Hello,

We supply preparative chromatography systems to builders of purification plants and to laboratories. We need a fraction collector with a corded keypad controller to go with our columns. Expect 300 a year for at least five years, at about €1,800 each.

It must send the stream to any of 40 destinations, one of them waste. Fractions may be far larger than the collector itself, and run by their own weight into half-litre bottles on the bench (86 mm across, 180 mm high) or larger ones on the floor. The pump delivers up to 100 ml/min and runs on while the collector steps to the next destination; at most 0.15 ml may miss its place. Liquids are water, methanol, acetonitrile and dilute acids.

Bench space is short: 370 mm wide, 350 mm deep and 530 mm high, without keypad and plugs, and 12 kg. A waste can of 250 × 90 × 170 mm should stand within that footprint, on something that holds drips.

The column's line is 3.2 mm tube with a 1/4-28 flat-bottom fitting. Our drain hose is 8 mm outside and 6 mm inside; 40 filled hoses hang about 15 N on the collector. Some users add a small valve, which with the tube puts 0.2 kg on the outlet. We connect by RS-232 and a 10 to 100 mV detector signal. Mains is 100 to 240 V by a standard IEC lead.

People work beside it without a guard, so no motion may press on a hand with more than 70 N. Stop on the keypad must work even if the program hangs. It must meet IEC 61010-1, including the 10° tilt, and a spill on top must not reach the mains parts.

We assume a maker with general machining, sheet-metal, plastics, printing and finishing capacity, and the usual suppliers of castings, electronics and standard parts.

Regards

---

## What the stream asks for

At 100 ml/min the stream is 1.67 ml/s, so 0.15 ml allows 0.09 s between two destinations. The other cases are 0.2 kg on the outlet, 15 N of hoses, a hand in the way, and a 10° tilt.

## Steering one stream to forty places

| Option | At the brief's limits | Result |
|---|---|---|
| Outlet moves over the bottles | 8 × 5 bottles of 86 mm cover 688 × 430 mm | too large |
| 40-port rotary valve | one sliding seal, wetted by every fraction, must close 40 ports | carry-over and wear |
| Funnels in one row | 40 × 20 mm = 800 mm | too wide |
| Rack moves under a fixed outlet | 238 mm rack + 210 mm travel = 448 mm, dragging 40 hoses | too wide |
| Outlet moves on two axes over fixed funnels | 210 × 80 mm of travel | chosen |

Each funnel drains through its own hose, so the rack does not limit a fraction's volume. The hose nuts are 19 mm across, which sets 20 mm between rows. Columns stand 30 mm apart. The first well, under the needle at home, is the drain.

## Changing over with the pump running

All wells open into one serpentine gutter, 10 mm deep and 20.4 mm wide along the columns. The needle follows it from well to well, so nothing falls on a rib.

The longest gap between two 18.6 mm mouths is 30 − 18.6 = 11.4 mm. With 2.5 m/s² and 250 mm/s at most, the needle crosses it in about 0.05 s, and 0.08 ml falls on the gutter's floor. A 6 mm hose under 20 mm of liquid passes about 0.6 × 28 mm² × 0.63 m/s = 10.6 ml/s, six times the flow.

## Drives that a hand can stop

A screw of 8 mm lead on a 0.36 N m motor, at half efficiency, pushes with 2π × 0.36 × 0.5 / 0.008 = 141 N. That is twice the limit. A belt on a 20-tooth pulley feeds 40 mm a turn. At the motors' full 1 A, the belts could still press with 56 N and 35 N, 66 N with both axes at once, and the knock of a moving arm comes on top. Fixed resistors on the main board therefore limit both drivers to 0.7 A, out of the program's reach:

| Axis | Needed | Running, estimated | Most, at holding torque |
|---|---|---|---|
| X | 1.05 kg × 2.5 m/s² + 5 N drag = 7.6 N | 21 N | 0.7 × 0.36 / 0.00637 = 40 N |
| Y | 0.25 kg × 2.5 m/s² + 2 N drag = 2.6 N | 14 N | 0.7 × 0.22 / 0.00637 = 24 N |

Both motors are NEMA 17 steppers with 0.2 mm per full step, ample for an 18.6 mm mouth. Each axis finds home by a slotted optical sensor. The price aim leaves out encoders.

## Carrying an arm from one side

A second rail in front would stand among hoses and hands, so the arm is a cantilever reaching 147 mm out of the housing. It rides on two 10 mm rods, 50 mm apart in height. Two plain bushes guide it on the upper rod. On the lower one a bush floats in a fork and takes only fore-and-aft force, so an error in the rods' height cannot bind them.

- **Sag:** 10.3 N at mid-span bends the upper rod by 10.3 × 316³ / (48 × 193,000 × 491) = 0.07 mm.
- **Droop:** 2 N at the tip, 182 mm before the rods, puts 7.3 N on each rod. The tip sinks about 0.4 mm before play; the needle clears the rack by 7 mm.
- **Balance:** the Y motor hangs 36 mm behind the rods. Its 0.08 N m about matches the bare arm tube.

Inside the arm an acetal slider runs on two 4 mm rods. A long bore on one guides it; a short slot on the other stops its roll. The Y guide is built and run in the open, and the hollow arm then slides over it.

## Height for bottles, feet against tipping

The hose nuts end 262 mm above the bench, 82 mm over a bottle's top, which leaves height for the hose's bend and fall. The open stand that gives this height also takes the waste can: its drip recess is 268 × 100 mm, and 194 mm stay free between front rim and housing.

The rack overhangs in front, so the front posts lean 5° and bring their lower ends 19 mm forward. Feet under the posts would stand only 154 mm apart in depth. With the rack off, an estimated 13 to 15 N rearward at the top would lift the front ones, and about 30 N forward on the mains inlet the rear ones; loaded, the collector would tip forward at 10.5°. So two bars of 16 × 6 mm under the stand carry the feet 62 mm further forward and 44 mm further back, 260 mm apart. By the estimated centre of gravity:

- **Rearward at the top, rack off:** 93 N × 112 / 470 = 22 N.
- **Forward on the mains inlet, rack off:** 93 N × 148 / 263 = 52 N.
- **Tilt:** arctan (116 / 291) = 21.7° forward, loaded; arctan (112 / 287) = 21.3° rearward, with the rack off.

The bars leave 282 mm between them, enough for three bottles side by side.

The rack hangs on four M4 knobs. Its 26 N with hoses, 66 mm out, pulls about 20 N on each upper knob.

## Solvent outside, mains inside

The hood's rear lip turns down outside the rear panel, so a spill on top runs off outside. A 22 mm ledge backs the arm's slot, and a steel baffle stands before the supply. Inlet and earth stud sit in the chassis, and the supply on the baffle screwed to it, so no mains wire goes to a cover. Earth leads to hood and panel are separate.

The nozzle is PPS-GF40 with a 316 needle of 1.5 mm bore; rack and fittings are polypropylene, with PTFE seals.

A 14-core flat cable rolls on edge in one loop of 20 mm radius to the carriage. The STOP key has its own core in the keypad's cord. It clears a latch that disables both motor drivers without any program, and so does a pulled cord.

## Making 300 a year

| Pieces | Material | Process and its demands |
|---|---|---|
| Stand, hood, cheeks, panel, baffle | steel DC01, 1.2 to 2 mm | laser, brake; stand and hood welded; powder coat |
| Chassis, motor and idler brackets, flag | galvanised steel DX51D | laser, brake; rod seats reamed in a jig after bending |
| Ribbon guide, connector plate | steel DC01 | laser, one bend, paint |
| Rack | PP | milled; wells and threads on straight axes |
| Carriage, root and tip blocks, cap, tension slide, head bracket, foot bars | aluminium 6061-T6 | milled |
| Arm; deck | aluminium 6063-T6; 5052-H32 | sawn extrusion; laser |
| X rods | stainless steel 303 | turned, ground |
| Slider, belt and ribbon clamps, floating bush, root plate | acetal | milled, turned, laser |
| Head block; nozzle; needle | PP; PPS-GF40; stainless steel 316 | milled; turned; cut and ground tube |
| Keypad shells | ABS | moulded, tools opening straight |
| Key overlay; pane and labels | PET | formed film; laser |
| Boards | FR4 | etched, assembled |

The price aim rules out a rack mould with 40 unscrewing cores. The keypad shells are different: many bosses in thin walls, and 1,500 pairs over five years to carry two simple tools. Motors, belts, pulleys, idlers, Y rods, bushes, supply, display, hose fittings and fasteners are bought.

## Building and reaching it

1. Weld and coat the stand, screw on the foot bars, then bolt on the chassis.
2. Fit main board, rods, carriage and X drive. The baffle then ties the end walls.
3. Only now tension the X belt: a spring pressed 3.5 mm at 8.8 N/mm gives about 30 N, and one screw locks the slide.
4. Build the Y guide, tension its belt with the jack screw, and slide on the arm.
5. Fit hood, rear panel, head and rack; plug in the keypad.

The rear panel comes off while the inlet stays wired, and the main board leaves by the rear. Hose nuts are tightened row by row from the rear.

## Check

| Target | Verdict |
|---|---|
| 40 destinations, one waste | met: 8 × 5 = 40 wells, the first for waste |
| 100 ml/min, at most 0.15 ml astray | 0.08 ml calculated along the gutter, to be tested; missed on a jump across ribs |
| Flow by gravity to 180 mm bottles | outlets at 262 mm; to be tested with hoses |
| Waste can in the footprint, drips held | met for 250 × 90 × 170 mm: 268 × 100 mm recess, 1.5 mm deep, with about 6 ml free round the can; 194 mm free height |
| 370 × 350 × 530 mm | met: 330 × 346 × 478 mm |
| 12 kg | estimated 10.8 kg with the keypad; to be weighed |
| 0.2 kg on the outlet, 15 N of hoses | rods and knobs calculated; to be tested |
| At most 70 N on a hand | 40 N and 24 N calculated, 46 N with both axes at once; to be tested with the knock of a moving arm |
| Tube, hose, signal and mains connections | connectors fitted; RS-232 and detector input to be tested |
| Solvents | to be tested with each liquid; acetonitrile attacks the keypad's ABS, so its shells need a resistant plastic, such as PBT |
| Stop without the program | provided in the circuit; to be tested |
| IEC 61010-1, 10° tilt | to be tested; lowest estimate 21°, rearward, with the rack off |
| Spill on top | to be tested; two clip holes in the top lie ahead of the baffle; what runs down the rear panel meets a 1 mm gap round the mains inlet, which needs a gasket |
| €1,800 | not costed; milled rack, bent steel and open-loop steppers serve it, but parts and work must be priced before release |

Trade-offs, accepted except where I name a change:

- The collector is tall and light. With the rack off, an estimated 22 N rearward at the top still lifts the front feet, and 52 N forward on the mains inlet the rear ones; both stay open: they are to be checked against the weighed centre of gravity, and the stand needs a hold-down for work with the rack off. In front, the foot bars take a strip of 16 mm on each side from the bottles.
- A stalled arm loses its count and must home again. Nothing notices the stall until then, and fractions run to wrong places: the drivers must detect it, or each axis needs an encoder after all.
- The gutter's floor is level, so a film can stay between wells. What it carries into a later fraction counts toward the 0.15 ml and must be measured; if it is too much, the floor must slope to the wells.
- Only wells that follow each other along the gutter can be changed over with the pump running. A jump across ribs needs a pause or the optional valve. As the pump runs on, a three-way valve at the outlet must be standard, with its own tube to waste for use during jumps and whenever STOP cuts its current, and fractions without waste between them must follow the gutter. What it holds down to the needle's tip and what goes astray while it switches may together reach 0.15 ml at most, and its price has to be worked out.
- The arm's slot has no seal, only ledge and baffle. Flammable vapour of methanol and acetonitrile can pass it and reach the relays and the mains switch: ventilation, or sealed relays and a sealed switch, must be worked out first.

The model below doesn't have the three-way valve yet, nor the other changes named above. I will not release it until these are put right.

design.py (build123d, millimetres) builds the pieces and their assembly, and ends with product, the parts list, where each made piece names the folder of its shop programs. Its other words: bodies: what moves as one, the first standing still; joins: how the copies of a body hold; joints: a tree, each at 0 in the pose drawn; stops: copies that meet at the end of a range; couples: gears, screws, belts and cables; cables: drawn only; order: each copy with the way it comes from, and how far; show: about six seconds of the product at work; yearly: how many are made in a year; spec: the ratings, loads, sizes and flows of such a product; drives: what moves each axis; tools: tool points with their payload. Part 1 of 4:

FILE: design.py
"""Preparative fraction collector: a two-axis belt-driven arm over a rack of 40 funnels, on a stand, with a corded keypad."""

from math import cos, pi, radians, sin, tan

from build123d import *


# ---------------------------------------------------------------- shop standards
SHEET, SKIN, BEND_R = 1.5, 1.2, 1.5
BEND_OUT = SHEET + BEND_R
RELIEF = 1.5
CLEAR = {2.5: 2.9, 3: 3.4, 4: 4.5, 5: 5.5}
PITCH = {2.5: 0.45, 3: 0.5, 4: 0.7, 5: 0.8, 6: 1.0}
CLINCH_HOLE = {2.5: 4.2, 3: 4.2, 4: 5.4, 5: 6.4}
LEAD_IN = 0.3
PCB = 1.6
CABLE_BEND = 3.25  # radius, in diameters

# ---------------------------------------------------------------- stand (from the middle of its underside)
FOOT_H, FOOT_D, FOOT_IN = 5, 16, 9
STAND_W, STAND_H, STAND_FRONT = 316, 217, 1.5
STAND_D = 172  # the rear posts stand flush with the rear panel
RAKE = 5  # the front posts run forward to their feet, under the rack's overhang
RIM_H, POST_W, POST_D, RAIL_W, RAIL_L, RAIL_Y = 18, 7, 28, 22, 100, 73.5
GUSSET_W, GUSSET_H, GUSSET_HOLE = 12, 12, (8.5, 211, 3)
RECESS_W, RECESS_D, RECESS_R = 268, STAND_D - 72, 12
FLOOR_W, FLOOR_D, FLOOR_R, FLOOR_T = 278, STAND_D - 16, 22, 2  # it lies between the foot bars
BAR_X, BAR_W, BAR_T, BAR_ENDS = STAND_W / 2 - FOOT_IN, 16, 6, (-148, 130)  # the bars carry the feet out in front and behind, against tipping
BAR_BOLTS = [(sx * BAR_X, sy * (STAND_D / 2 - FOOT_IN)) for sx in (-1, 1) for sy in (-1, 1)]
BAR_FEET = (BAR_ENDS[0] + FOOT_IN, BAR_ENDS[1] - FOOT_IN)
FOOT_SPOTS = [(sx * BAR_X, y) for sx in (-1, 1) for y in BAR_FEET]
BOLT_X, BOLT_Y = 146, 40
RIM_PLUG_X, RIM_SCREW_X, RIM_HOLE_Z = -135.5, 145, 9  # the screw takes the antistatic lead of the solvent cans
LEAN = tan(radians(RAKE))
STAND_Y = STAND_FRONT - STAND_H * LEAN + STAND_D / 2
STAND_BOLTS = [(sx * BOLT_X, RAIL_Y + sy * BOLT_Y) for sx in (-1, 1) for sy in (-1, 1)]

# ---------------------------------------------------------------- housing (from the front panel and the chassis' underside)
HOUSING_W, HOUSING_D, HOUSING_H = 330, 152, 242
BROW_Y, BROW_Z = 22, 211
SLOT_W, SLOT_TOP, LEDGE_Z, LEDGE_D = 302, 188, 157, 22
SKIRT_H, HEM_H, LIP = 13, 11, 16
PANEL_T, PANEL_H, PANEL_GAP, PANEL_SWING, LIP_Z = 2, 239, 0.5, 5, 232
PANEL_BACK = HOUSING_D + PANEL_T
HOOD_D = PANEL_BACK + SKIN  # the hood's lip turns down outside the rear panel, so a spill on the top runs off outside
PANEL_SCREWS = [(-148, 7.5), (135, 7.5)]
SILL_SCREW_Y = 9
STUD_X, STUD_Y, STUD_HOLE = 116, 34, 4.8
LABEL_T = 0.3
MAKER_LABEL = (-123, 199, 54, 14)  # x, z, width and height of its recess
MODEL_LABEL = (121, 199, 62, 16)
LABELS, LABEL_GAP, LABEL_FLOOR = (MAKER_LABEL, MODEL_LABEL), 0.5, (80, 21)
CLIP_X, CLIP_Z, CLIP_L, CLIP_W = 139.5, 131.5, 38, 12
WALL_X, WALL_H = 158, 222  # inner face of the end walls
WALL_OUT = WALL_X + SHEET
FRONT_FLANGE_X, FRONT_FLANGE_H, REAR_FLANGE_X = 128, 147, 143
INLET_AT, INLET_FLANGE_W, INLET_FLANGE_H = (-95, 35), 76, 74  # the mains inlet sits in a flange of the chassis, and stays there when the rear panel comes off
REAR_SCREWS = [(sx * 150, z) for sx in (-1, 1) for z in (40, 190)] + [(INLET_AT[0], INLET_FLANGE_H - 7)]
LIP_SCREWS = [(sx * 80, LIP_Z) for sx in (-1, 1)]
BAFFLE_Y, BAFFLE_Z, WING_D, BAFFLE_FOOT = 108, 7, 20, (-135, -4)
BAFFLE_BACK = BAFFLE_Y + SHEET
WING_Z = 40  # the wings begin well above the floor's bends, where the walls spring to the coated baffle's width
WING_SCREWS = [(97, WING_Z + 8), (97, 202)]
FLOOR_EARTHS, CHEEK_EARTH, PANEL_EARTH = [(-146, 134), (149, 134)], (134, LIP_Z), (110, 100)
DRIVER_X, DRIVER_HOLE = 60, 8  # where the belt clamp's screws are reached through the baffle

# ---------------------------------------------------------------- rack (from the middle of its rear top edge)
RACK_X, RACK_Z = 4, 110.5
RACK_W, RACK_D, RACK_H = 238, 119, 48
EAR_SPAN, EAR_T, EAR_R = 295, 12, 6
COLUMNS, ROWS, COLUMN_PITCH, ROW_PITCH, FIRST_ROW = 8, 5, 30, 20, 26
GUTTER_W, GUTTER_D, GUTTER_R = 20.4, 10, 4.2
GUTTER_REAR, GUTTER_FRONT, TURN_REAR, TURN_FRONT = 15, 116, 34, 97.5
WELL_D, WELL_MOUTH, WELL_DEPTH = 17, 18.6, 20
OUTLET_THREAD, OUTLET_PITCH, OUTLET_TAP = 12, 1.5, 12  # M12 x 1.5 fittings
KNOB_SPOTS = [(sx * 141, RACK_Z - drop) for sx in (-1, 1) for drop in (6, 42)]
KNOB_D, KNOB_H = 14, 8
COLUMN_X = [(k - (COLUMNS - 1) / 2) * COLUMN_PITCH for k in range(COLUMNS)]
WELLS = [(x, -FIRST_ROW - k * ROW_PITCH) for k in range(ROWS) for x in COLUMN_X]
OUTLET_NUT_DROP, OUTLET_NUT_D, OUTLET_NUT_H, OUTLET_THREAD_D = 12, 19, 16.5, 14
OUTLET_FLATS, OUTLET_HEX, OUTLET_STUD = 15, 4.5, 11
SEAL_T, OUTLET_BORE, TUBE_SOCKET = 1, 7, 8.2  # every outlet takes tube of 8 outside and 6 inside

# ---------------------------------------------------------------- belt drives, alike on both axes
MOTOR_W, MOTOR_HOLES, MOTOR_PILOT, PILOT_H, PILOT_BORE, MOTOR_THREAD = 42, 31, 22, 2, 9, 4.5  # NEMA 17
SHAFT_D, SHAFT_L, SHAFT_FLAT, SHAFT_FLAT_L = 5, 22, 4.5, 16.5
ROTOR_D = 8  # the rotor's body ends inside the case: only the plain shaft comes out
WASHER_T, SPRING_WASHER_T = 0.5, 0.8  # M3; under the motors' screws, which then enter 4 (X) and 3.7 (Y)
X_MOTOR_L, Y_MOTOR_L = 40, 34
TEETH, BELT_PITCH, BELT_W, BELT_BACK, TOOTH_H = 20, 2, 6, 0.63, 0.75  # GT2
FEED = TEETH * BELT_PITCH
PULLEY_R = 6.11
FLANGE_D, HUB_D, HUB_L, RIM_L, PULLEY_L = 15, 15, 7.5, 7, 16
X_GAUGE, Y_GAUGE, DECK_T = 4.5, 1.5, 3  # each pulley is locked on the plain shaft while its hub rests on a forked gauge of this thickness, laid on the motor's bracket or deck
X_HUB, Y_HUB = SHEET + X_GAUGE, DECK_T + Y_GAUGE
BELT_OFF, Y_BELT_OFF = (hub + HUB_L + RIM_L / 2 for hub in (X_HUB, Y_HUB))
IDLER_W, IDLER_FLANGE, IDLER_BORE, IDLER_BOSS = 8.5, 18, 3, 4.4  # the boss bears on the inner rings only
IDLER_OFF = 5.5
SLIT_W, POCKET_D = 0.8, 1.3
SLIT_R, POCKET_R = PULLEY_R + BELT_BACK / 2, PULLEY_R - 0.2
SENSOR_HOLES, SENSOR_BASE, SENSOR_H, SENSOR_T, SENSOR_W, SENSOR_GAP, SENSOR_TAB = 19, 3, 11, 6.2, 12, 3.2, 7

# ---------------------------------------------------------------- X axis (housing frame)
X_RANGE = (-1, 211)
ROD_D, ROD_PLAY, ROD_Y, ROD_Z, ROD_GAP = 10, 0.05, 35, 133, 50
ROD_HEIGHTS = (ROD_Z, ROD_Z - ROD_GAP)
ROD_CHAMFER, ROD_THREAD, ROD_STUB, ROD_FLATS, FLAT_L = 0.5, 13, 3.5, 8, 3
SPIGOT_D, SPIGOT_PLAY, SPIGOT_L = 7, 0.03, SHEET - 0.2
BUSH_D, BUSH_L, BUSH_FLANGE, BUSH_FLANGE_T, BUSH_PRESS, FLOAT_D = 12, 16, 18, 1, 0.04, 14
CARRIAGE_X, CARRIAGE_W, CARRIAGE_T, BAR_DROP = -105, 85, 22, 13
LEG_W, LEG_DROP, FORK_W, FORK_DROP = 30, 36, 12, 60
FLOAT_GAP, FLOAT_END = FORK_W / 2 + 0.2, FORK_W / 2 + 2.2
BUFFER_L = 8.5
BELT_Y, BELT_Z, X_PULLEY, X_IDLER = 50, 93, 132, -138
BRACKET_Y = BELT_Y + BELT_OFF
BRACKET_LEG, BRACKET_SCREW_Y, BRACKET_SCREW_GAP = 23, 53, 14
SPRING_END, M3_NUT_H, TAB_H, TAB_L = -100, 2.4, 26, 11
TAB_X = SPRING_END + M3_NUT_H
SLIDE_L, SLIDE_H, SLIDE_NOSE, LOCK_X, TAKE_UP = 36, 16, 8, 13, 2
SLIDE_T, SLIDE_BOSS = BELT_OFF - SHEET - IDLER_OFF, IDLER_OFF - IDLER_W / 2
KEY_X, KEY_L, KEY_W = 2.5, 8, 4
SPRING_D, SPRING_WIRE, SPRING_SEAT = 6, 1, 6  # 30 N as fitted
SPRING_BORE = SPRING_D + 0.5
SPRING_L = SPRING_END - (X_IDLER - SLIDE_NOSE + SLIDE_L - SPRING_SEAT)
CLAMP_T, CLAMP_SCREW_GAP, CLAMP_Z, FLAG_Z, FLAG_REACH = 8.5, 16, 110, 104, 45
FLAG_Y = ROD_Y - CARRIAGE_T / 2 - SHEET / 2

# ---------------------------------------------------------------- arm (from the middle of its underside at the front panel)
ARM_X, ARM_Z = -133, 158.5
ARM_W, ARM_H, ARM_WALL, ARM_TIP, CAP_T = 32, 21, 2, -147, 2
ARM_REAR, ROOT_REAR, SLEEVE_SCREWS = 24, 47, [(-10, 18.5), (10, 18.5)]
ARM_FRONT = ARM_TIP + CAP_T
INLAY_W, INLAY_D = 26, 0.3
CAP_SCREW = (2.5, -141)
Y_RANGE = (-2, 82)
Y_PULLEY, Y_IDLER = 71, -127
Y_ROD_D, Y_ROD_X, Y_ROD_Z, Y_ROD_PRESS, ROOT_SEAT, TIP_SEAT = 4, 10, 5.8, 0.02, 8, 5
SLIDER_FRONT, SLIDER_REAR, SLIDER_BORE, LUG_L, LUG_FLOAT, RING_CORD = -32, -1, Y_ROD_D + 0.04, 10, 0.5, 1.5
Y_STOPS = (SLIDER_REAR - Y_RANGE[0] + RING_CORD, SLIDER_FRONT - Y_RANGE[1] - RING_CORD)
ROOT_FRONT, Y_SENSOR_Z, SHELF_Z, RUN_SLOT_W, CHANNEL_W, SENSOR_WAY, NOSE_CHAMFER = 14, 5.6, 9, 9, 3, 4, 0.5
ARM_SCREW_X, ARM_SCREW_GAP, DOWEL_SLIP, DOWEL_L, DOWEL_UP = 10.5, 12, 3.03, 12, 4
ARM_SCREWS = [(sx * ARM_SCREW_X, ROD_Y + sy * ARM_SCREW_GAP / 2) for sx in (-1, 1) for sy in (-1, 1)]
DOWELS = [(sx * ARM_SCREW_X, ROD_Y) for sx in (-1, 1)]
DECK_X, DECK_Y, Y_TAKE_UP = (-21, 72), (ARM_REAR, 95), 2.5
JACK_Z, JACK_L, JACK_THREAD = -7.5, 30, 9  # the screw that pushes the Y motor back until its belt is taut
Y_BELT_Z = Y_BELT_OFF - DECK_T
CHANNEL_Z = Y_BELT_Z - BELT_W / 2 - 1.5  # the belt clears the channels' floors by 1 when it rides on the lower flanges
IDLER_SEAT = Y_BELT_Z - IDLER_W / 2
IDLER_FLOOR = IDLER_SEAT - 0.5
PLATE_Y, PLATE_H, PLATE_RIGHT = 6, 31.5, 72
PLATE_SCREWS = [(28, ROD_Y), (61, ROD_Y)]
ROOT_PLATE, ROOT_SCREW_GAP, ROOT_SCREW_Z = (34.5, 13, 25, 22, 3), 16, 13.5  # x, z, width, height, thickness; it blanks the seat of the optional diverter valve
VALVE_SOCKET, DROP_SOCKET = (61, 15, 8, 0.5), (51.5, 16, 4, 0.5)  # x, z, thread, pitch

# ---------------------------------------------------------------- head (from the nozzle's axis, level with the arm's underside)
NOZZLE_X = RACK_X + COLUMN_X[0] - ARM_X
HEAD_D, HEAD_TOP, HEAD_BOTTOM, HEAD_RIGHT = 18, 6.5, -4, 13
TONGUE_GAP, BLOCK_SCREW_GAP, BLOCK_SCREW_Z, THUMB_Z = 0.5, 18, 2.5, -0.5
KEY_Y, TONGUE_KEY, KEY_DEPTH, HEAD_SCREW_GAP, INSERT_D, INSERT_L = 1.5, (14, 8), 1, 7, 4, 5
NOZZLE_D, NOZZLE_FLANGE, NIPPLE_D, NIPPLE_END = 12, 14, 5, -9
NOZZLE_TOP = HEAD_TOP + 1
NOZZLE_FLAT, NOZZLE_FLAT_W = 5.3, 4  # the thumbscrew bears on it, below the port's floor
PORT_THREAD, PORT_PITCH, PORT_DRILL, PORT_DEPTH = 6.35, 0.907, 5.5, 6.5  # 1/4-28 UNF flat-bottom port
PORT_FULL, PORT_FLOOR = PORT_DEPTH - 1.5, NOZZLE_TOP - PORT_DEPTH  # the tube's fitting seals on the whole floor
TIP_D, TIP_BORE, TIP_HOLE, TIP_WAY, TIP_TOP, TIP_END = 2.1, 1.5, 2.08, 1.9, PORT_FLOOR - 1.5, -41  # the needle
BLOCK_W, BLOCK_FRONT, BLOCK_TOP, BLOCK_BOTTOM, UPRIGHT_T = 25, 17, -12.5, -35.5, 6
MOUTH_D, MOUTH_DEPTH, NOTCH_W, NOTCH_DEPTH = 17, 3, 8, 4
THROAT_D, THROAT_DEPTH, NEEDLE_WAY = 12, 18, 2.8

# ---------------------------------------------------------------- electrics
STANDOFF_H = 8
MAIN_AT, MAIN_SIZE = (72, 101), (136, 100)
MAIN_SNAPS, MAIN_SCREWS = [(-63, -45), (59, -45)], [(-63, 44), (63, 44), (-11, 44)]  # only the rear edge is screwed, so the board leaves by the rear
MAIN_HOLES = MAIN_SNAPS + MAIN_SCREWS
MAIN_PLUGS = {"power": (-58, 26), "motor": (48, -43), "sensor": (-50, -43), "ribbon": (-28, 18), "terminals": (-38, 42), "serial": (12, 43.5), "keypad": (46, 41)}
PORTS = {"terminals": (42, 14, 5.7), "serial": (32, 12, 6.3), "keypad": (15, 15, 6.5)}  # width, height, middle above the board
SCREW_LOCKS = 25  # DE-9
SOCKET_PEGS = [(MAIN_PLUGS[port][0] + side * gap / 2, MAIN_PLUGS[port][1] + ahead) for port, gap, ahead in (("serial", SCREW_LOCKS, 1.4), ("keypad", 10.2, 2.1)) for side in (-1, 1)]
TAP_AT, TAP_SIZE = (50, 71), (42, 42)
TAP_HOLES = [(17, -16.5), (-17, 16.5), (17, 16.5)]
TAP_PLUGS = {"motor": (0, 15), "sensor": (-14, -15), "valve": (-3.5, -15), "drop": (7, -15), "ribbon": (0, 0)}
PLUG_H, RIBBON_PLUG_H = 9.8, 13
SUPPLY_AT, SUPPLY_SIZE = (-63.5, 125), (129, 97, 38)
TERMINAL_PITCH, TERMINAL_RISE, TERMINAL_W, TERMINAL_FLOOR, BARRIER_H, BARRIER_T = 9.5, 6.5, 14, 22, 6, 1.2
TIE_X, TIE_Z, WIRE_D, WIRE_GAP, WIRE_RISE = -139, (98, 165), 2, 2.2, 23.2
VENTS = [(10, 62), (72, 175)]  # both well away from the mains
SUPPLY_HOLES = [(-25, -16.5), (30, -16.5), (30, 16.5)]
INLET_BODY, INLET_FACE, INLET_HOLES = (47, 27, 30), (58, 48, 5), 40  # IEC 60320 C14
INLET_PLAY, INLET_GAP = 0.3, 1  # round its body in the chassis, and round its face in the rear panel
RIBBON_Z, RIBBON_W, RIBBON_T, RIBBON_GRIP, RIBBON_SLOT_X, RIBBON_SLOT = 202, 18, 1, 0.8, 36, (14, 28, 5)
RIBBON_CLAMP, RIBBON_SCREW_GAP, FIXED_CLAMP_X = (12, 35, 5), 25, 14
GUIDE_Y, GUIDE_X, GUIDE_FOOT, GUIDE_SCREWS, MOVING_CLAMP_X = 67.5, (-16, 37), 14, [(0, 30), (0, 42)], 30  # from the arm's origin

# ---------------------------------------------------------------- keypad (from the middle of its face)
PAD_W, PAD_H, PAD_FRONT, PAD_BACK, PAD_WALL, PAD_R = 213, 110, 12, 10, 2.5, 3
PAD_AT, PAD_LEAN, PAD_TURN = (2.5, -113), 8, -1.6
DRAFT = 1
PAD_RECESS, OVERLAY_T, PILLOW_H = 1.5, 0.26, 0.6
KEY_GAP, KEY_FREE, KEY_RELIEF = 0.1, 4.5, 0.4  # the film lies free round each key, and takes about 3 N to close its switch
WINDOW_AT, WINDOW = (-37.5, 32.5), (93, 14.5)
PANE, PANE_T = (112, 30), 1  # a green-tinted filter; glued all round to shell and overlay, it seals the window
SOFT_PITCH, SOFT_V, SOFT_D, COMMAND_V, KEY_SIZE = 19.4, 6, 12, -35, (13.5, 9.5)
NUMBER_AT, NUMBER_PITCH = (58, 31.5), (17.6, 15.5)
SOFT_KEYS = [(WINDOW_AT[0] + k * SOFT_PITCH, SOFT_V) for k in range(-2, 3)]
OVAL_KEYS = [(WINDOW_AT[0] + k * SOFT_PITCH, COMMAND_V) for k in (-2, 0, 1, 2)] + [(NUMBER_AT[0] + i * NUMBER_PITCH[0], NUMBER_AT[1] - k * NUMBER_PITCH[1]) for k in range(4) for i in (-1, 0, 1)]
KEYS = SOFT_KEYS + OVAL_KEYS
FIN_PITCH, FIN_T, FIN_H = 61, 2.2, 9
PAD_FEET, PAD_FOOT_D, PAD_FOOT_H = [(sx * 86, sy * 42) for sx in (-1, 1) for sy in (-1, 1)], 12, FIN_H + 1
LCD_BOARD, LCD_BEZEL, LCD_HOLES = (118, 36), (108, 26, 8), (113, 31)  # 2 x 24 module
LCD_SPOTS = [(WINDOW_AT[0] + sx * LCD_HOLES[0] / 2, WINDOW_AT[1] + sy * LCD_HOLES[1] / 2) for sx in (-1, 1) for sy in (-1, 1)]
CASE_SCREWS = [(-96, -43), (96, -43), (96, 43), (-96, 6)]
KEY_BOARD, KEY_NOTCH, KEY_BOARD_Z = (176, 88), (25, 12), 8
KEY_HOLES = [(-66, -14), (-8, -14), (49, 23.5), (67, -7), (49, -36), (-57, -38)]
CORD_AT, CORD_D, CORD_HOLE, ELBOW_IN = (76, 23.5), 3, 7, 4.4
CORD_PLUG_AT, LCD_PLUG_AT, SIDE_PLUG_H, SIDE_PLUG_L = (52, -24), (-37, -12), 5.5, 9.5

# ---------------------------------------------------------------- frames
STAND = Pos(0, STAND_Y, FOOT_H + BAR_T)
BOX = Pos(0, 0, FOOT_H + BAR_T + STAND_H)
RACK = BOX * Pos(RACK_X, 0, RACK_Z)
CARRIAGE = BOX * Pos(CARRIAGE_X, ROD_Y, ROD_Z)
ARM = BOX * Pos(ARM_X, 0, ARM_Z)
HEAD = ARM * Pos(NOZZLE_X, -FIRST_ROW, 0)
MAIN = BOX * Pos(*MAIN_AT, STANDOFF_H)
TAP = ARM * Pos(*TAP_AT, STANDOFF_H - DECK_T)
PAD = Pos(*PAD_AT, 0) * Rot(0, 0, PAD_TURN) * Rot(90 - PAD_LEAN, 0, 0) * Pos(0, PAD_H / 2, PAD_FRONT)
UP, DOWN, LEFT, RIGHT, FRONT, REAR = (0, 0, 1), (0, 0, -1), (-1, 0, 0), (1, 0, 0), (0, -1, 0), (0, 1, 0)
BASE = (Align.CENTER, Align.CENTER, Align.MIN)
HUNG = (Align.CENTER, Align.CENTER, Align.MAX)
CUT = Mode.SUBTRACT


# ---------------------------------------------------------------- features
def facing(point, way, across=None):
    """A place whose z points along way."""
    return Plane(origin=point, z_dir=way, x_dir=across or (REAR if way[0] else RIGHT)).location


def slab(x, y, z, mode=Mode.ADD):
    """A block between two values on each axis."""
    with Locations((sum(x) / 2, sum(y) / 2, sum(z) / 2)):
        Box(abs(x[1] - x[0]), abs(y[1] - y[0]), abs(z[1] - z[0]), mode=mode)


def about(half, middle=0):
    return middle - half, middle + half


def holes(spots, way, d, depth, lead=0, point=False):
    """Holes into a face that looks along way, with a lead-in and a drill's point if asked."""
    with Locations(*[facing(spot, way) for spot in spots]):
        Cylinder(d / 2, depth, align=HUNG, mode=CUT)
        if lead:
            Cone(d / 2, d / 2 + lead, lead, align=HUNG, mode=CUT)
        if point:
            with Locations((0, 0, -depth)):
                Cone(0, d / 2, d / 2 / tan(radians(59)), align=HUNG, mode=CUT)


def tapped(spots, way, d, depth):
    """Blind threads, drilled three pitches deeper."""
    holes(spots, way, d, depth)
    holes(spots, way, d - PITCH[d], depth + 3 * PITCH[d], point=True)


def reamed(spots, way, d, depth):
    """Blind H7 holes with a lead-in, drilled 1 deeper."""
    holes(spots, way, d, depth, lead=LEAD_IN)
    holes(spots, way, d - 0.2, depth + 1, point=True)


def strip(plane, path, t=SHEET):
    """The section of bent sheet that lies to the left of a path."""
    face = [Vector(*p) for p in path]
    ways = [(b - a).normalized() for a, b in zip(face, face[1:])]
    left = [Vector(-w.Y, w.X) for w in ways]
    back = [face[0] + left[0] * t, *(p + (a + b) * (t / (1 + a.dot(b))) for p, a, b in zip(face[1:], left, left[1:])), face[-1] + left[-1] * t]
    with BuildSketch(plane) as section:
        Polygon(*face, *back[::-1], align=None)
        for p, q, a, b in zip(face[1:], back[1:], ways, ways[1:]):
            outer, inner = (p, q) if a.cross(b).Z > 0 else (q, p)
            fillet(section.vertices().sort_by_distance(outer)[0], BEND_R + t)
            fillet(section.vertices().sort_by_distance(inner)[0], BEND_R)
    return section.sketch


def outline(plane, corners):
    """A polygon; a third number rounds that corner."""
    with BuildSketch(plane) as shape:
        Polygon(*[c[:2] for c in corners], align=None)
        for c in corners:
            if len(c) > 2:
                fillet(shape.vertices().sort_by_distance((c[0], c[1], 0))[0], c[2])
    return shape.sketch


def turned(profile):
    """Revolves (radius, z) corners about z."""
    revolve(outline(Plane.XZ, profile), Axis.Z)


def square(gap, middle=(0, 0)):
    return [(middle[0] + sx * gap / 2, middle[1] + sy * gap / 2) for sx in (-1, 1) for sy in (-1, 1)]


def both_sides(corners):
    """Completes the right half of an outline by its mirror image."""
    return corners + [(-c[0], *c[1:]) for c in corners[::-1]]


# ---------------------------------------------------------------- stand
def make_side_frame():
    half, top, rail = STAND_D / 2, STAND_H - SHEET, RAIL_Y - STAND_Y
    raked = Plane(origin=(0, -half, 0), x_dir=RIGHT, z_dir=(0, LEAN, 1))
    front = lambda z, back: (z * LEAN - half + back, z)
    with BuildPart() as frame:
        extrude(strip(raked.offset(-5), [(0, POST_D), (0, 0), (GUSSET_W, 0)]), STAND_H + 10, dir=raked.z_dir)
        extrude(strip(Plane.XY, [(POST_W, half), (0, half), (0, half - POST_D)]), top, dir=UP)
        extrude(outline(Plane.YZ, [front(0, POST_W), (half - POST_W, 0), (half - POST_W, top), front(top, POST_W)]), SHEET, dir=RIGHT)
        for ends in ((-20, 0), (top, top + 20)):
            slab((0, GUSSET_W), about(STAND_D), ends, CUT)
        waist = [(POST_W, 0), (GUSSET_W, 0), (GUSSET_W, top - GUSSET_H), (POST_W, top - 2 * GUSSET_H)]
        extrude(outline(Plane.XZ, waist), half, both=True, mode=CUT)
        slab((0, SHEET), about(RAIL_L / 2 + RELIEF, rail), (STAND_H - BEND_OUT - 1, STAND_H), CUT)
        extrude(strip(Plane.XZ.offset(-rail), [(RAIL_W, STAND_H), (0, STAND_H), (0, STAND_H - 8)]), RAIL_L / 2, both=True)
        opening = [front(RIM_H, POST_D), (half - POST_D, RIM_H), (half - POST_D, STAND_H - POST_D), front(STAND_H - POST_D, POST_D)]
        extrude(outline(Plane.YZ, [(*corner, 4) for corner in opening]), SHEET, dir=RIGHT, mode=CUT)
        holes([raked.from_local_coords((GUSSET_HOLE[0], 0, GUSSET_HOLE[1]))], tuple(-raked.y_dir), GUSSET_HOLE[2], SHEET)
        holes([(STAND_W / 2 - BOLT_X, y, STAND_H) for y in about(BOLT_Y, rail)], UP, CLINCH_HOLE[5], SHEET)
    return frame.part


def make_right_side_frame():
    with BuildPart() as frame:
        mirror(make_side_frame(), Plane.YZ)
    return frame.part


def make_base_tray():
    half = STAND_D / 2
    with BuildPart() as tray:
        extrude(strip(Plane.YZ, [(RIM_H * LEAN - half, RIM_H), (-half, 0), (half, 0), (half, RIM_H)]), STAND_W / 2 - POST_W, both=True)
        slab(about(STAND_W / 2 - SHEET), about(half - BEND_OUT - RELIEF), (0, SHEET))
        with BuildSketch():
            RectangleRounded(RECESS_W, RECESS_D, RECESS_R)
        extrude(amount=SHEET, mode=CUT)
        holes([(x, y, SHEET) for x, y in BAR_BOLTS], UP, CLEAR[4], SHEET)
        holes([(RIM_PLUG_X, half, RIM_HOLE_Z)], REAR, 5, SHEET)
        holes([(RIM_SCREW_X, half, RIM_HOLE_Z)], REAR, CLINCH_HOLE[3], SHEET)
    return tray.part


def make_tray_floor():
    with BuildPart() as floor:
        with BuildSketch():
            RectangleRounded(FLOOR_W, FLOOR_D, FLOOR_R)
        extrude(amount=FLOOR_T)
    return floor.part


def make_foot_bar():
    with BuildPart() as bar:
        with BuildSketch(Plane.XY.offset(-BAR_T)):
            with Locations((0, sum(BAR_ENDS) / 2)):
                RectangleRounded(BAR_W, BAR_ENDS[1] - BAR_ENDS[0], 3)
        extrude(amount=BAR_T)
        holes([(0, y, 0) for y in about(STAND_D / 2 - FOOT_IN)], UP, CLEAR[4], BAR_T)
        holes([(0, y, -BAR_T) for y in BAR_FEET], DOWN, 4, BAR_T)  # threads for the feet
    return bar.part


# ---------------------------------------------------------------- housing
def make_hood():
    profile = [(HOOD_D, HOUSING_H - LIP), (HOOD_D, HOUSING_H), (BROW_Y, HOUSING_H), (0, BROW_Z), (0, -SKIN), (LIP, -SKIN)]
    with BuildPart() as hood:
        extrude(strip(Plane.YZ, profile, SKIN), HOUSING_W / 2 - SKIN, both=True)
        slab(about(SLOT_W / 2), (0, SKIN), (LEDGE_Z - BEND_R - SKIN - 0.8, SLOT_TOP), CUT)
        extrude(strip(Plane.YZ, [(LEDGE_D, LEDGE_Z), (0, LEDGE_Z), (0, LEDGE_Z - 8)], SKIN), SLOT_W / 2 - RELIEF, both=True)
        holes([(x, 0, z) for x, z in KNOB_SPOTS], FRONT, CLEAR[4], SKIN)
        holes([(x, 0, z) for x, z in PANEL_SCREWS], FRONT, CLEAR[2.5], SKIN)
        holes([(0, SILL_SCREW_Y, 0)], UP, CLEAR[4], SKIN)
        holes([(x, STUD_Y, HOUSING_H) for x in about(STUD_X)], UP, STUD_HOLE, SKIN)
        holes([(x, HOOD_D, z) for x, z in LIP_SCREWS], REAR, CLEAR[4], SKIN)
        with BuildSketch(Plane.XZ):  # recesses for the labels
            for x, z, w, h in LABELS:
                with Locations((x, z)):
                    RectangleRounded(w, h, 1.5)
        extrude(amount=-SKIN, mode=CUT)
    return hood.part


def make_label_floor():  # welded behind an opening in the hood, it is the floor of a label's recess
    with BuildPart() as floor:
        with BuildSketch():
            RectangleRounded(*LABEL_FLOOR, 2)
        extrude(amount=SKIN)
    return floor.part


def make_left_cheek():
    r, hem = BEND_R + SKIN, 1.5 * SKIN
    fold = hem - SKIRT_H
    with BuildPart() as cheek:
        extrude(outline(Plane.YZ, [(0, fold), (HOOD_D, fold), (HOOD_D, HOUSING_H, r), (BROW_Y, HOUSING_H, r), (0, BROW_Z, r)]), SKIN, dir=RIGHT)
        with BuildSketch(Plane.XZ):  # open hem along the skirt
            with Locations((hem, fold)):
                Circle(hem)
                Circle(hem - SKIN, mode=CUT)
                Rectangle(2 * hem, hem, align=(Align.CENTER, Align.MIN), mode=CUT)
            with Locations((2 * SKIN, fold)):
                Rectangle(SKIN, HEM_H - hem, align=(Align.MIN, Align.MIN))
        extrude(amount=HOOD_D, dir=REAR)
    return cheek.part


def make_right_cheek():
    with BuildPart() as cheek:
        mirror(make_left_cheek(), Plane.YZ)
        holes([(0, *CHEEK_EARTH)], RIGHT, 4, SKIN)  # the hood's earth stud
    return cheek.part


def make_chassis():
    front, rear = SKIN + BEND_OUT + 1, HOUSING_D - BEND_OUT - 1
    with BuildPart() as chassis:
        extrude(strip(Plane.XY.offset(4), [(-WALL_OUT, front + 4), (-WALL_OUT, SKIN), (-FRONT_FLANGE_X, SKIN)]), FRONT_FLANGE_H - 4, dir=UP)
        extrude(strip(Plane.XY.offset(4), [(-REAR_FLANGE_X, HOUSING_D), (-WALL_OUT, HOUSING_D), (-WALL_OUT, rear - 4)]), WALL_H - 4, dir=UP)
        slab((BEND_OUT + 1 - WALL_OUT, -FRONT_FLANGE_X), (SKIN, SKIN + SHEET), (2, 4))
        mirror(about=Plane.YZ)
        extrude(strip(Plane.XZ.offset(-front), [(-WALL_OUT, WALL_H), (-WALL_OUT, 0), (WALL_OUT, 0), (WALL_OUT, WALL_H)]), rear - front, dir=REAR)
        slab(about(FRONT_FLANGE_X - 8), (BEND_OUT, front), (0, SHEET))
        slab(about(REAR_FLANGE_X + 3), (rear, HOUSING_D - 0.5), (0, SHEET))
        slab(about(INLET_FLANGE_W / 2 + RELIEF, INLET_AT[0]), (rear, HOUSING_D), (0, SHEET), CUT)
        extrude(strip(Plane.YZ.offset(INLET_AT[0]), [(rear - 4, 0), (HOUSING_D, 0), (HOUSING_D, INLET_FLANGE_H)]), INLET_FLANGE_W / 2, both=True)
        with BuildSketch(Plane.XZ.offset(-HOUSING_D)), Locations(INLET_AT):
            RectangleRounded(INLET_BODY[0] + 2 * INLET_PLAY, INLET_BODY[1] + 2 * INLET_PLAY, 1)
            with GridLocations(0, INLET_HOLES, 1, 2):
                Circle(CLINCH_HOLE[3] / 2)
        extrude(amount=SHEET, mode=CUT)
        extrude(outline(Plane.YZ, [(front, WALL_H - 15), (front + 11, WALL_H), (front, WALL_H)]), WALL_OUT, both=True, mode=CUT)
        holes([(-WALL_OUT, ROD_Y, z) for z in ROD_HEIGHTS], LEFT, SPIGOT_D, SHEET)
        holes([(WALL_OUT, ROD_Y, z) for z in ROD_HEIGHTS], RIGHT, ROD_D, SHEET)
        holes([(WALL_OUT, BRACKET_SCREW_Y, z) for z in about(BRACKET_SCREW_GAP / 2, BELT_Z)], RIGHT, CLEAR[4], 2 * WALL_OUT)
        holes([(WALL_OUT, y, z) for y, z in WING_SCREWS], RIGHT, CLEAR[3], 2 * WALL_OUT)
        holes([(-WALL_OUT, y, FLAG_Z) for y in about(SENSOR_HOLES / 2, FLAG_Y)], LEFT, CLINCH_HOLE[3], SHEET)
        holes([(x, SKIN, z) for x, z in KNOB_SPOTS], FRONT, CLINCH_HOLE[4], SHEET)
        holes([(x, SKIN, z) for x, z in PANEL_SCREWS], FRONT, CLINCH_HOLE[2.5], SHEET)
        holes([(x, HOUSING_D, z) for x, z in REAR_SCREWS], REAR, CLINCH_HOLE[4], SHEET)
        holes([(x, y, 0) for x, y in STAND_BOLTS], DOWN, CLEAR[5], SHEET)
        holes([(MAIN_AT[0] + x, MAIN_AT[1] + y, 0) for x, y in MAIN_SCREWS], DOWN, CLINCH_HOLE[3], SHEET)
        holes([(MAIN_AT[0] + x, MAIN_AT[1] + y, 0) for x, y in MAIN_SNAPS], DOWN, STUD_HOLE, SHEET)
        holes([(0, SILL_SCREW_Y, 0)], DOWN, CLINCH_HOLE[4], SHEET)
        holes([(x, y, 0) for x, y in FLOOR_EARTHS], DOWN, 4, SHEET)
    return chassis.part


def make_baffle():
    wing = BAFFLE_BACK - WING_D
    with BuildPart() as baffle:
        extrude(strip(Plane.XY.offset(WING_Z), [(WALL_X, wing), (WALL_X, BAFFLE_BACK), (-WALL_X, BAFFLE_BACK), (-WALL_X, wing)]), WALL_H - WING_Z, dir=UP)
        slab(about(WALL_X - BEND_OUT - RELIEF), (BAFFLE_Y, BAFFLE_BACK), (BAFFLE_Z, WING_Z))
        slab(BAFFLE_FOOT, (BAFFLE_Y, BAFFLE_BACK), (SHEET, BAFFLE_Z))  # it stands on the floor while its screws go in
        left, right = about(MAIN_SIZE[0] / 2 + 2, MAIN_AT[0])
        extrude(outline(Plane.XZ.offset(-BAFFLE_Y), [(left, 0), (right, 0), (right, 36, 4), (left, 36, 4)]), SHEET, dir=REAR, mode=CUT)
        with BuildSketch(Plane.XZ.offset(-BAFFLE_BACK)):
            with Locations((RIBBON_SLOT_X, RIBBON_Z)):
                RectangleRounded(*RIBBON_SLOT)
            with Locations(*[(x, CLAMP_Z) for x in about(CLAMP_SCREW_GAP / 2, DRIVER_X)]):
                Circle(DRIVER_HOLE / 2)
        extrude(amount=SHEET, mode=CUT)
        holes([(WALL_X, y, z) for y, z in WING_SCREWS], RIGHT, CLINCH_HOLE[3], 2 * WALL_X)
        holes([(FIXED_CLAMP_X, BAFFLE_Y, z) for z in about(RIBBON_SCREW_GAP / 2, RIBBON_Z)], FRONT, CLINCH_HOLE[3], SHEET)
        holes([(TIE_X, BAFFLE_Y, z) for z in TIE_Z], FRONT, STUD_HOLE, SHEET)
        holes([(SUPPLY_AT[0] + x, BAFFLE_Y, SUPPLY_AT[1] + z) for x, z in SUPPLY_HOLES], FRONT, CLEAR[3], SHEET)
    return baffle.part


def make_rear_panel():  # it lies between the cheeks, with its top edge under the hood's lip
    with BuildPart() as panel:
        with BuildSketch():
            with Locations((0, PANEL_H / 2)):
                RectangleRounded(HOUSING_W - 2 * (SKIN + PANEL_GAP), PANEL_H, 2)
            with Locations(*REAR_SCREWS):
                Circle(CLEAR[4] / 2, mode=CUT)
            with Locations(*LIP_SCREWS):
                Circle(CLINCH_HOLE[4] / 2, mode=CUT)
            with Locations(INLET_AT):
                RectangleRounded(INLET_FACE[0] + 2 * INLET_GAP, INLET_FACE[1] + 2 * INLET_GAP, INLET_FACE[2] + INLET_GAP, mode=CUT)
            with Locations(PANEL_EARTH):
                Circle(2, mode=CUT)
            for port, (w, h, rise) in PORTS.items():
                with Locations((MAIN_AT[0] + MAIN_PLUGS[port][0], STANDOFF_H + PCB + rise)):
                    RectangleRounded(w, h, 1, mode=CUT)
            with Locations(*VENTS):
                with GridLocations(9, 0, 12, 1):
                    SlotOverall(44, 3, rotation=90, mode=CUT)
        extrude(amount=PANEL_T)
    return panel.part


def make_label(size):
    with BuildPart() as label:
        with BuildSketch():
            RectangleRounded(size[2] - 2 * LABEL_GAP, size[3] - 2 * LABEL_GAP, 1)
        extrude(amount=LABEL_T)
    return label.part


def make_maker_label():
    return make_label(MAKER_LABEL)


def make_model_label():
    return make_label(MODEL_LABEL)


# ---------------------------------------------------------------- rack
def make_rack():
    left, right = about(EAR_SPAN / 2, -RACK_X)
    half, w, r = RACK_W / 2, GUTTER_W / 2, GUTTER_R
    plan = [(left, 0), (left, -EAR_T), (-half, -EAR_T, EAR_R), (-half, -RACK_D), (half, -RACK_D), (half, -EAR_T, EAR_R), (right, -EAR_T), (right, 0)]
    near, far = [(COLUMN_X[0] - w, -GUTTER_REAR, r)], [(COLUMN_X[0] + w, -GUTTER_REAR, r)]
    for k, (a, b) in enumerate(zip(COLUMN_X, COLUMN_X[1:])):  # the gutter turns at the front and at the rear by turns
        if k % 2:
            near += [(a + w, -TURN_REAR), (b - w, -TURN_REAR)]
            far += [(a - w, -GUTTER_REAR, r), (b + w, -GUTTER_REAR, r)]
        else:
            near += [(a - w, -GUTTER_FRONT, r), (b + w, -GUTTER_FRONT, r)]
            far += [(a + w, -TURN_FRONT), (b - w, -TURN_FRONT)]
    ends = [(COLUMN_X[-1] + w, -GUTTER_REAR, r), (COLUMN_X[-1] - w, -GUTTER_REAR, r)]
    with BuildPart() as rack:
        extrude(outline(Plane.XY, plan), RACK_H, dir=DOWN)
        extrude(outline(Plane.XY, near + ends + far[::-1]), GUTTER_D, dir=DOWN, mode=CUT)
        holes([(x, y, -GUTTER_D) for x, y in WELLS], UP, WELL_D, WELL_DEPTH, lead=(WELL_MOUTH - WELL_D) / 2, point=True)
        holes([(x, y, -RACK_H) for x, y in WELLS], DOWN, OUTLET_THREAD - OUTLET_PITCH, RACK_H - GUTTER_D)
        holes([(x, y, -RACK_H) for x, y in WELLS], DOWN, OUTLET_THREAD, OUTLET_TAP)
        holes([(x - RACK_X, 0, z - RACK_Z) for x, z in KNOB_SPOTS], REAR, CLEAR[4], EAR_T)
    return rack.part


# ---------------------------------------------------------------- X axis
ROD_ENDS = (-WALL_X - SPIGOT_L, WALL_OUT + ROD_STUB)


def make_x_rod():  # drawn against the left wall, and free to slide in the right one
    r, spigot, c, (left, right) = (ROD_D - ROD_PLAY) / 2, (SPIGOT_D - SPIGOT_PLAY) / 2, ROD_CHAMFER, ROD_ENDS
    with BuildPart() as rod:
        turned([(0, left), (spigot - LEAD_IN, left), (spigot, left + LEAD_IN), (spigot, -WALL_X), (r - c, -WALL_X), (r, c - WALL_X), (r, right - c), (r - c, right), (0, right)])
        for side in (-1, 1):  # flats to hold it by while its screw is tightened
            slab((side * ROD_FLATS / 2, side * ROD_D), about(ROD_D), (right - FLAT_L, right), CUT)
        tapped([(0, 0, left)], DOWN, 4, ROD_THREAD)
    return rod.part


CARRIAGE_TOP = ARM_Z - DECK_T - ROD_Z
ARM_SHIFT = ARM_X - CARRIAGE_X


def make_carriage():
    side = [(FORK_W / 2, -FORK_DROP), (FORK_W / 2, -LEG_DROP, 4.5), (LEG_W / 2, -LEG_DROP, 2), (LEG_W / 2, -BAR_DROP, 4.5), (CARRIAGE_W / 2, -BAR_DROP, 2), (CARRIAGE_W / 2, CARRIAGE_TOP)]
    with BuildPart() as carriage:
        extrude(outline(Plane.XZ, both_sides(side)), CARRIAGE_T / 2, both=True)
        holes([(CARRIAGE_W / 2, 0, 0)], RIGHT, BUSH_D, CARRIAGE_W, lead=LEAD_IN)
        slab(about(FORK_W / 2), about(FLOAT_D / 2), (-FORK_DROP, -ROD_GAP + 1), CUT)
        holes([(FORK_W / 2, 0, -ROD_GAP + 1)], RIGHT, FLOAT_D, FORK_W)
        tapped([(x + ARM_SHIFT, y - ROD_Y, CARRIAGE_TOP) for x, y in ARM_SCREWS + PLATE_SCREWS], UP, 3, 10)
        reamed([(x + ARM_SHIFT, y - ROD_Y, CARRIAGE_TOP) for x, y in DOWELS], UP, 3, DOWEL_L - DOWEL_UP - DECK_T)
        holes([(ARM_SHIFT, -CARRIAGE_T / 2, ARM_Z + JACK_Z - ROD_Z)], FRONT, CLEAR[3], CARRIAGE_T - JACK_THREAD)
        holes([(ARM_SHIFT, CARRIAGE_T / 2, ARM_Z + JACK_Z - ROD_Z)], REAR, 3, JACK_THREAD)
        tapped([(x, CARRIAGE_T / 2, CLAMP_Z - ROD_Z) for x in about(CLAMP_SCREW_GAP / 2)], REAR, 3, 9)
        tapped([(x, -CARRIAGE_T / 2, FLAG_Z - ROD_Z) for x in about(CLAMP_SCREW_GAP / 2)], FRONT, 3, 6)
    return carriage.part


def make_floating_bush():
    r, gap, end, c = (FLOAT_D - ROD_PLAY) / 2, FLOAT_GAP, FLOAT_END, LEAD_IN
    with BuildPart() as bush:
        turned([(ROD_D / 2, -end), (BUSH_FLANGE / 2, -end), (BUSH_FLANGE / 2, -gap), (r, -gap), (r, gap), (BUSH_FLANGE / 2, gap), (BUSH_FLANGE / 2, end), (ROD_D / 2 + c, end), (ROD_D / 2, end - c)])
    return bush.part


BRACKET_SCREWS = [(BRACKET_SCREW_Y - BRACKET_Y, z) for z in about(BRACKET_SCREW_GAP / 2)]


def make_motor_bracket():
    wall = WALL_X - X_PULLEY
    with BuildPart() as bracket:
        extrude(strip(Plane.XY, [(wall, -BRACKET_LEG), (wall, 0), (-MOTOR_W / 2, 0)]), MOTOR_W / 2, both=True)
        holes([(0, 0, 0)], REAR, MOTOR_PILOT + 0.3, SHEET)
        holes([(x, 0, z) for x, z in square(MOTOR_HOLES)], REAR, CLEAR[3], SHEET)
        holes([(wall, y, z) for y, z in BRACKET_SCREWS], RIGHT, CLINCH_HOLE[4], SHEET)
    return bracket.part


def make_idler_bracket():
    wall, tab = -WALL_X - X_IDLER, TAB_X + SHEET - X_IDLER
    with BuildPart() as bracket:
        extrude(strip(Plane.XY, [(tab, -TAB_L), (tab, 0), (wall, 0), (wall, -BRACKET_LEG)]), MOTOR_W / 2, both=True)
        for side in (-1, 1):  # narrows toward the tab, which the clamp's screws pass
            extrude(outline(Plane.XZ, [(0, side * MOTOR_W / 2), (tab / 2, side * TAB_H / 2), (tab, side * TAB_H / 2), (tab, side * MOTOR_W / 2)]), TAB_L, dir=FRONT, mode=CUT)
        with BuildSketch(Plane.XZ):
            with Locations((KEY_X, 0)):
                SlotOverall(KEY_L + 2 * TAKE_UP, KEY_W + 0.2)
        extrude(amount=SHEET, mode=CUT)
        holes([(LOCK_X, 0, 0)], REAR, CLINCH_HOLE[3], SHEET)
        holes([(tab, -SHEET - SLIDE_T / 2, 0)], RIGHT, CLEAR[3], SHEET)
        holes([(wall, y, z) for y, z in BRACKET_SCREWS], LEFT, CLINCH_HOLE[4], SHEET)
    return bracket.part


def make_tension_slide():
    with BuildPart() as slide:
        with BuildSketch():
            with Locations((SLIDE_L / 2 - SLIDE_NOSE, 0)):
                RectangleRounded(SLIDE_L, SLIDE_H, 2)
            with Locations((LOCK_X, 0)):
                SlotOverall(CLEAR[3] + 2 * TAKE_UP, CLEAR[3], mode=CUT)
        extrude(amount=SLIDE_T)
        with BuildSketch():  # key that runs in the bracket's slot
            with Locations((KEY_X, 0)):
                SlotOverall(KEY_L, KEY_W)
        extrude(amount=-1.2)
        with Locations((0, 0, SLIDE_T)):
            Cylinder(IDLER_BOSS / 2, SLIDE_BOSS, align=BASE)
        tapped([(0, 0, SLIDE_T + SLIDE_BOSS)], UP, IDLER_BORE, 7)
        holes([(SLIDE_L - SLIDE_NOSE, 0, SLIDE_T / 2)], RIGHT, SPRING_BORE, SPRING_SEAT)
    return slide.part


def belt_teeth(pulley, lo, hi):
    """Where the teeth of a straight run lie between lo and hi, but for the gap between the belt's two ends."""
    spots = [pulley + k * BELT_PITCH for k in range(-200, 200) if lo + 1.5 <= pulley + k * BELT_PITCH <= hi - 1.5]
    return spots[:4] + spots[-4:]


CLAMP_TEETH = [x - CARRIAGE_X for x in belt_teeth(X_PULLEY, *about(LEG_W / 2, CARRIAGE_X))]
CLAMP_DEPTH = BELT_Y + BELT_W / 2 + 0.2 - ROD_Y - CARRIAGE_T / 2


def make_belt_clamp():
    top = CLAMP_Z - BELT_Z
    with BuildPart() as clamp:
        extrude(outline(Plane.XY, both_sides([(LEG_W / 2, 2, 1), (LEG_W / 2, top + 5, 3)])), CLAMP_T, dir=DOWN)
        slab(about(LEG_W / 2), about(SLIT_W / 2, SLIT_R), (-CLAMP_DEPTH, 0), CUT)
        holes([(x, POCKET_R, 0) for x in CLAMP_TEETH], UP, POCKET_D, CLAMP_DEPTH)
        holes([(x, top, 0) for x in about(CLAMP_SCREW_GAP / 2)], UP, CLEAR[3], CLAMP_T)
    return clamp.part


def make_flag():
    with BuildPart() as flag:
        extrude(outline(Plane.XY, [(-FLAG_REACH, -2.5), (-LEG_W / 2 - 5, -2.5), (-LEG_W / 2, -5), (LEG_W / 2 - 1, -5, 2), (LEG_W / 2 - 1, 5, 2), (-LEG_W / 2, 5), (-LEG_W / 2 - 5, 2.5), (-FLAG_REACH, 2.5)]), SHEET, dir=UP)
        holes([(x, 0, SHEET) for x in about(CLAMP_SCREW_GAP / 2)], UP, CLEAR[3], SHEET)
    return flag.part

# ---------------------------------------------------------------- arm
Y_MOTOR_AT = (0, Y_PULLEY)
ROOM_X, ROOM_Z = ARM_W / 2 - ARM_WALL, (ARM_WALL, ARM_H - ARM_WALL)
KEY_MIDDLE = KEY_Y - FIRST_ROW
RUN_SLOT = (KEY_MIDDLE - TONGUE_KEY[0] / 2 - Y_RANGE[1] - 2, KEY_MIDDLE + TONGUE_KEY[0] / 2 - Y_RANGE[0] + 2)
ARM_SECTION = both_sides([(ARM_W / 2, 0, 0.5), (ARM_W / 2, ARM_H, 0.5), (INLAY_W / 2 + INLAY_D, ARM_H), (INLAY_W / 2, ARM_H - INLAY_D)])
ARM_ROOM = both_sides([(ROOM_X, z, 0.4) for z in ROOM_Z])
ARM_TOP = ARM_H - INLAY_D


def make_deck():
    with BuildPart() as deck:
        with BuildSketch():
            with Locations((sum(DECK_X) / 2, sum(DECK_Y) / 2)):
                RectangleRounded(DECK_X[1] - DECK_X[0], DECK_Y[1] - DECK_Y[0], 3)
            with Locations(Y_MOTOR_AT):  # slots that tension the belt
                SlotCenterToCenter(2 * Y_TAKE_UP, MOTOR_PILOT + 0.3, rotation=90, mode=CUT)
            with Locations(*square(MOTOR_HOLES, Y_MOTOR_AT)):
                SlotCenterToCenter(2 * Y_TAKE_UP, CLEAR[3], rotation=90, mode=CUT)
        extrude(amount=-DECK_T)
        holes([(x, y, 0) for x, y in ARM_SCREWS + PLATE_SCREWS], UP, CLEAR[3], DECK_T)
        holes([(x, y, 0) for x, y in DOWELS], UP, 3.2, DECK_T)
        holes([(TAP_AT[0] + x, TAP_AT[1] + y, 0) for x, y in TAP_HOLES], UP, CLINCH_HOLE[3], DECK_T)
    return deck.part


def make_arm():
    """A sleeve that slides over the finished Y guide, up to the root block's shoulder."""
    with BuildPart() as arm:
        extrude(outline(Plane.XZ.offset(-ARM_REAR), ARM_SECTION), ARM_REAR - ARM_FRONT, dir=FRONT)
        extrude(outline(Plane.XZ.offset(-ARM_REAR), ARM_ROOM), ARM_REAR - ARM_FRONT, dir=FRONT, mode=CUT)
        with BuildSketch():  # the head's way, in the underside
            with Locations((0, sum(RUN_SLOT) / 2)):
                SlotOverall(RUN_SLOT[1] - RUN_SLOT[0], RUN_SLOT_W, rotation=90)
        extrude(amount=ARM_WALL, mode=CUT)
        holes([(x, y, ARM_TOP) for x, y in SLEEVE_SCREWS], UP, CLEAR[3], ARM_WALL)
        holes([(*CAP_SCREW, 0)], DOWN, CLEAR[4], ARM_WALL)
    return arm.part


PLUG_X, PLUG_PLAY, PLUG_R = ROOM_X - 0.25, 0.3, 0.5
Y_RODS = about(Y_ROD_X)
Y_ROD_L = Y_STOPS[0] - Y_STOPS[1] + ROOT_SEAT + TIP_SEAT
CHANNELS = about(PULLEY_R - 0.1)


def plug_section(y, heights):
    """What enters the arm, seen from its end."""
    return outline(Plane.XZ.offset(-y), both_sides([(PLUG_X, z, PLUG_R + NOSE_CHAMFER) for z in heights]))


def make_root_block():
    top = ROOM_Z[1]
    with BuildPart() as block:
        extrude(plug_section(ARM_REAR, (ROOM_Z[0] + PLUG_PLAY, top)), ARM_REAR - Y_STOPS[0], dir=FRONT)
        slab(about(SENSOR_W / 2 + 0.3), (Y_STOPS[0], ROOT_FRONT), (0, top), CUT)
        chamfer(block.edges().group_by(Axis.Y)[0], NOSE_CHAMFER)
        slab(about(ARM_W / 2), (ARM_REAR, ROOT_REAR), (0, top))
        for x in CHANNELS:  # the belt is laid in from above
            slab(about(CHANNEL_W / 2, x), (Y_STOPS[0], ROOT_REAR), (CHANNEL_Z, top), CUT)
        reamed([(x, Y_STOPS[0], Y_ROD_Z) for x in Y_RODS], FRONT, Y_ROD_D - Y_ROD_PRESS, ROOT_SEAT)
        holes([(x, y, top) for x, y in ARM_SCREWS], UP, CLEAR[3], top)
        reamed([(x, y, 0) for x, y in DOWELS], DOWN, DOWEL_SLIP, DOWEL_UP + 1)
        tapped([(x, y, top) for x, y in SLEEVE_SCREWS], UP, 3, 7.5)
        tapped([(x, y, top) for x, y in GUIDE_SCREWS], UP, 3, 7.5)
        tapped([(0, ROOT_FRONT, Y_SENSOR_Z + SENSOR_TAB)], FRONT, 3, 6.5)
        holes([(0, ROOT_FRONT, Y_SENSOR_Z)], FRONT, SENSOR_WAY, ROOT_REAR)
    return block.part


TIP_FRONT, TIP_SEAT_D = ARM_FRONT + 0.3, Y_ROD_D + 0.03


def make_tip_block():  # the belt's pull seats it on the rods' ends, and the cap's screw clamps it in the arm
    with BuildPart() as block:
        extrude(plug_section(Y_STOPS[1], (ROOM_Z[0], SHELF_Z)), Y_STOPS[1] - TIP_FRONT, dir=FRONT)
        chamfer(block.edges().group_by(Axis.Y)[0], NOSE_CHAMFER)
        with BuildSketch(Plane.XY.offset(IDLER_FLOOR)):
            with Locations((0, Y_IDLER)):
                Circle(IDLER_FLANGE / 2 + 0.6)
        extrude(amount=SHELF_Z, mode=CUT)
        for x in CHANNELS:
            slab(about(CHANNEL_W / 2, x), (Y_IDLER, Y_STOPS[1]), (CHANNEL_Z, SHELF_Z), CUT)
        with Locations((0, Y_IDLER, IDLER_FLOOR)):
            Cylinder(IDLER_BOSS / 2, IDLER_SEAT - IDLER_FLOOR, align=BASE)
        holes([(0, Y_IDLER, IDLER_SEAT)], UP, IDLER_BORE, IDLER_SEAT)
        holes([(x, Y_STOPS[1], Y_ROD_Z) for x in Y_RODS], REAR, TIP_SEAT_D, TIP_SEAT, lead=LEAD_IN)
        holes([(x, Y_STOPS[1], Y_ROD_Z) for x in Y_RODS], REAR, TIP_SEAT_D - 0.18, TIP_SEAT + 0.6)
        holes([(*CAP_SCREW, SHELF_Z)], UP, CLEAR[4], SHELF_Z)
    return block.part


CAP_PLUG = Y_IDLER - IDLER_FLANGE / 2 - 0.8


def make_tip_cap():
    with BuildPart() as cap:
        extrude(plug_section(CAP_PLUG, (SHELF_Z, ROOM_Z[1] - PLUG_PLAY)), CAP_PLUG - ARM_FRONT, dir=FRONT)
        chamfer(cap.edges().group_by(Axis.Y)[-1], NOSE_CHAMFER)
        slab(about(ARM_W / 2), (ARM_TIP, ARM_FRONT), (0, ARM_H))
        holes([(*CAP_SCREW, SHELF_Z)], DOWN, 4, ARM_H)
    return cap.part


SLIDER_X, SLIDER_Z = ROOM_X - 0.4, (ROOM_Z[0] + 0.4, 17)
SLIDER_TEETH = belt_teeth(Y_PULLEY, SLIDER_FRONT, SLIDER_REAR)
SLIT_FLOOR, KEY_FLOOR = Y_BELT_Z - BELT_W / 2 - 0.2, SLIDER_Z[0] + KEY_DEPTH
HEAD_SCREWS = about(HEAD_SCREW_GAP / 2, KEY_MIDDLE)
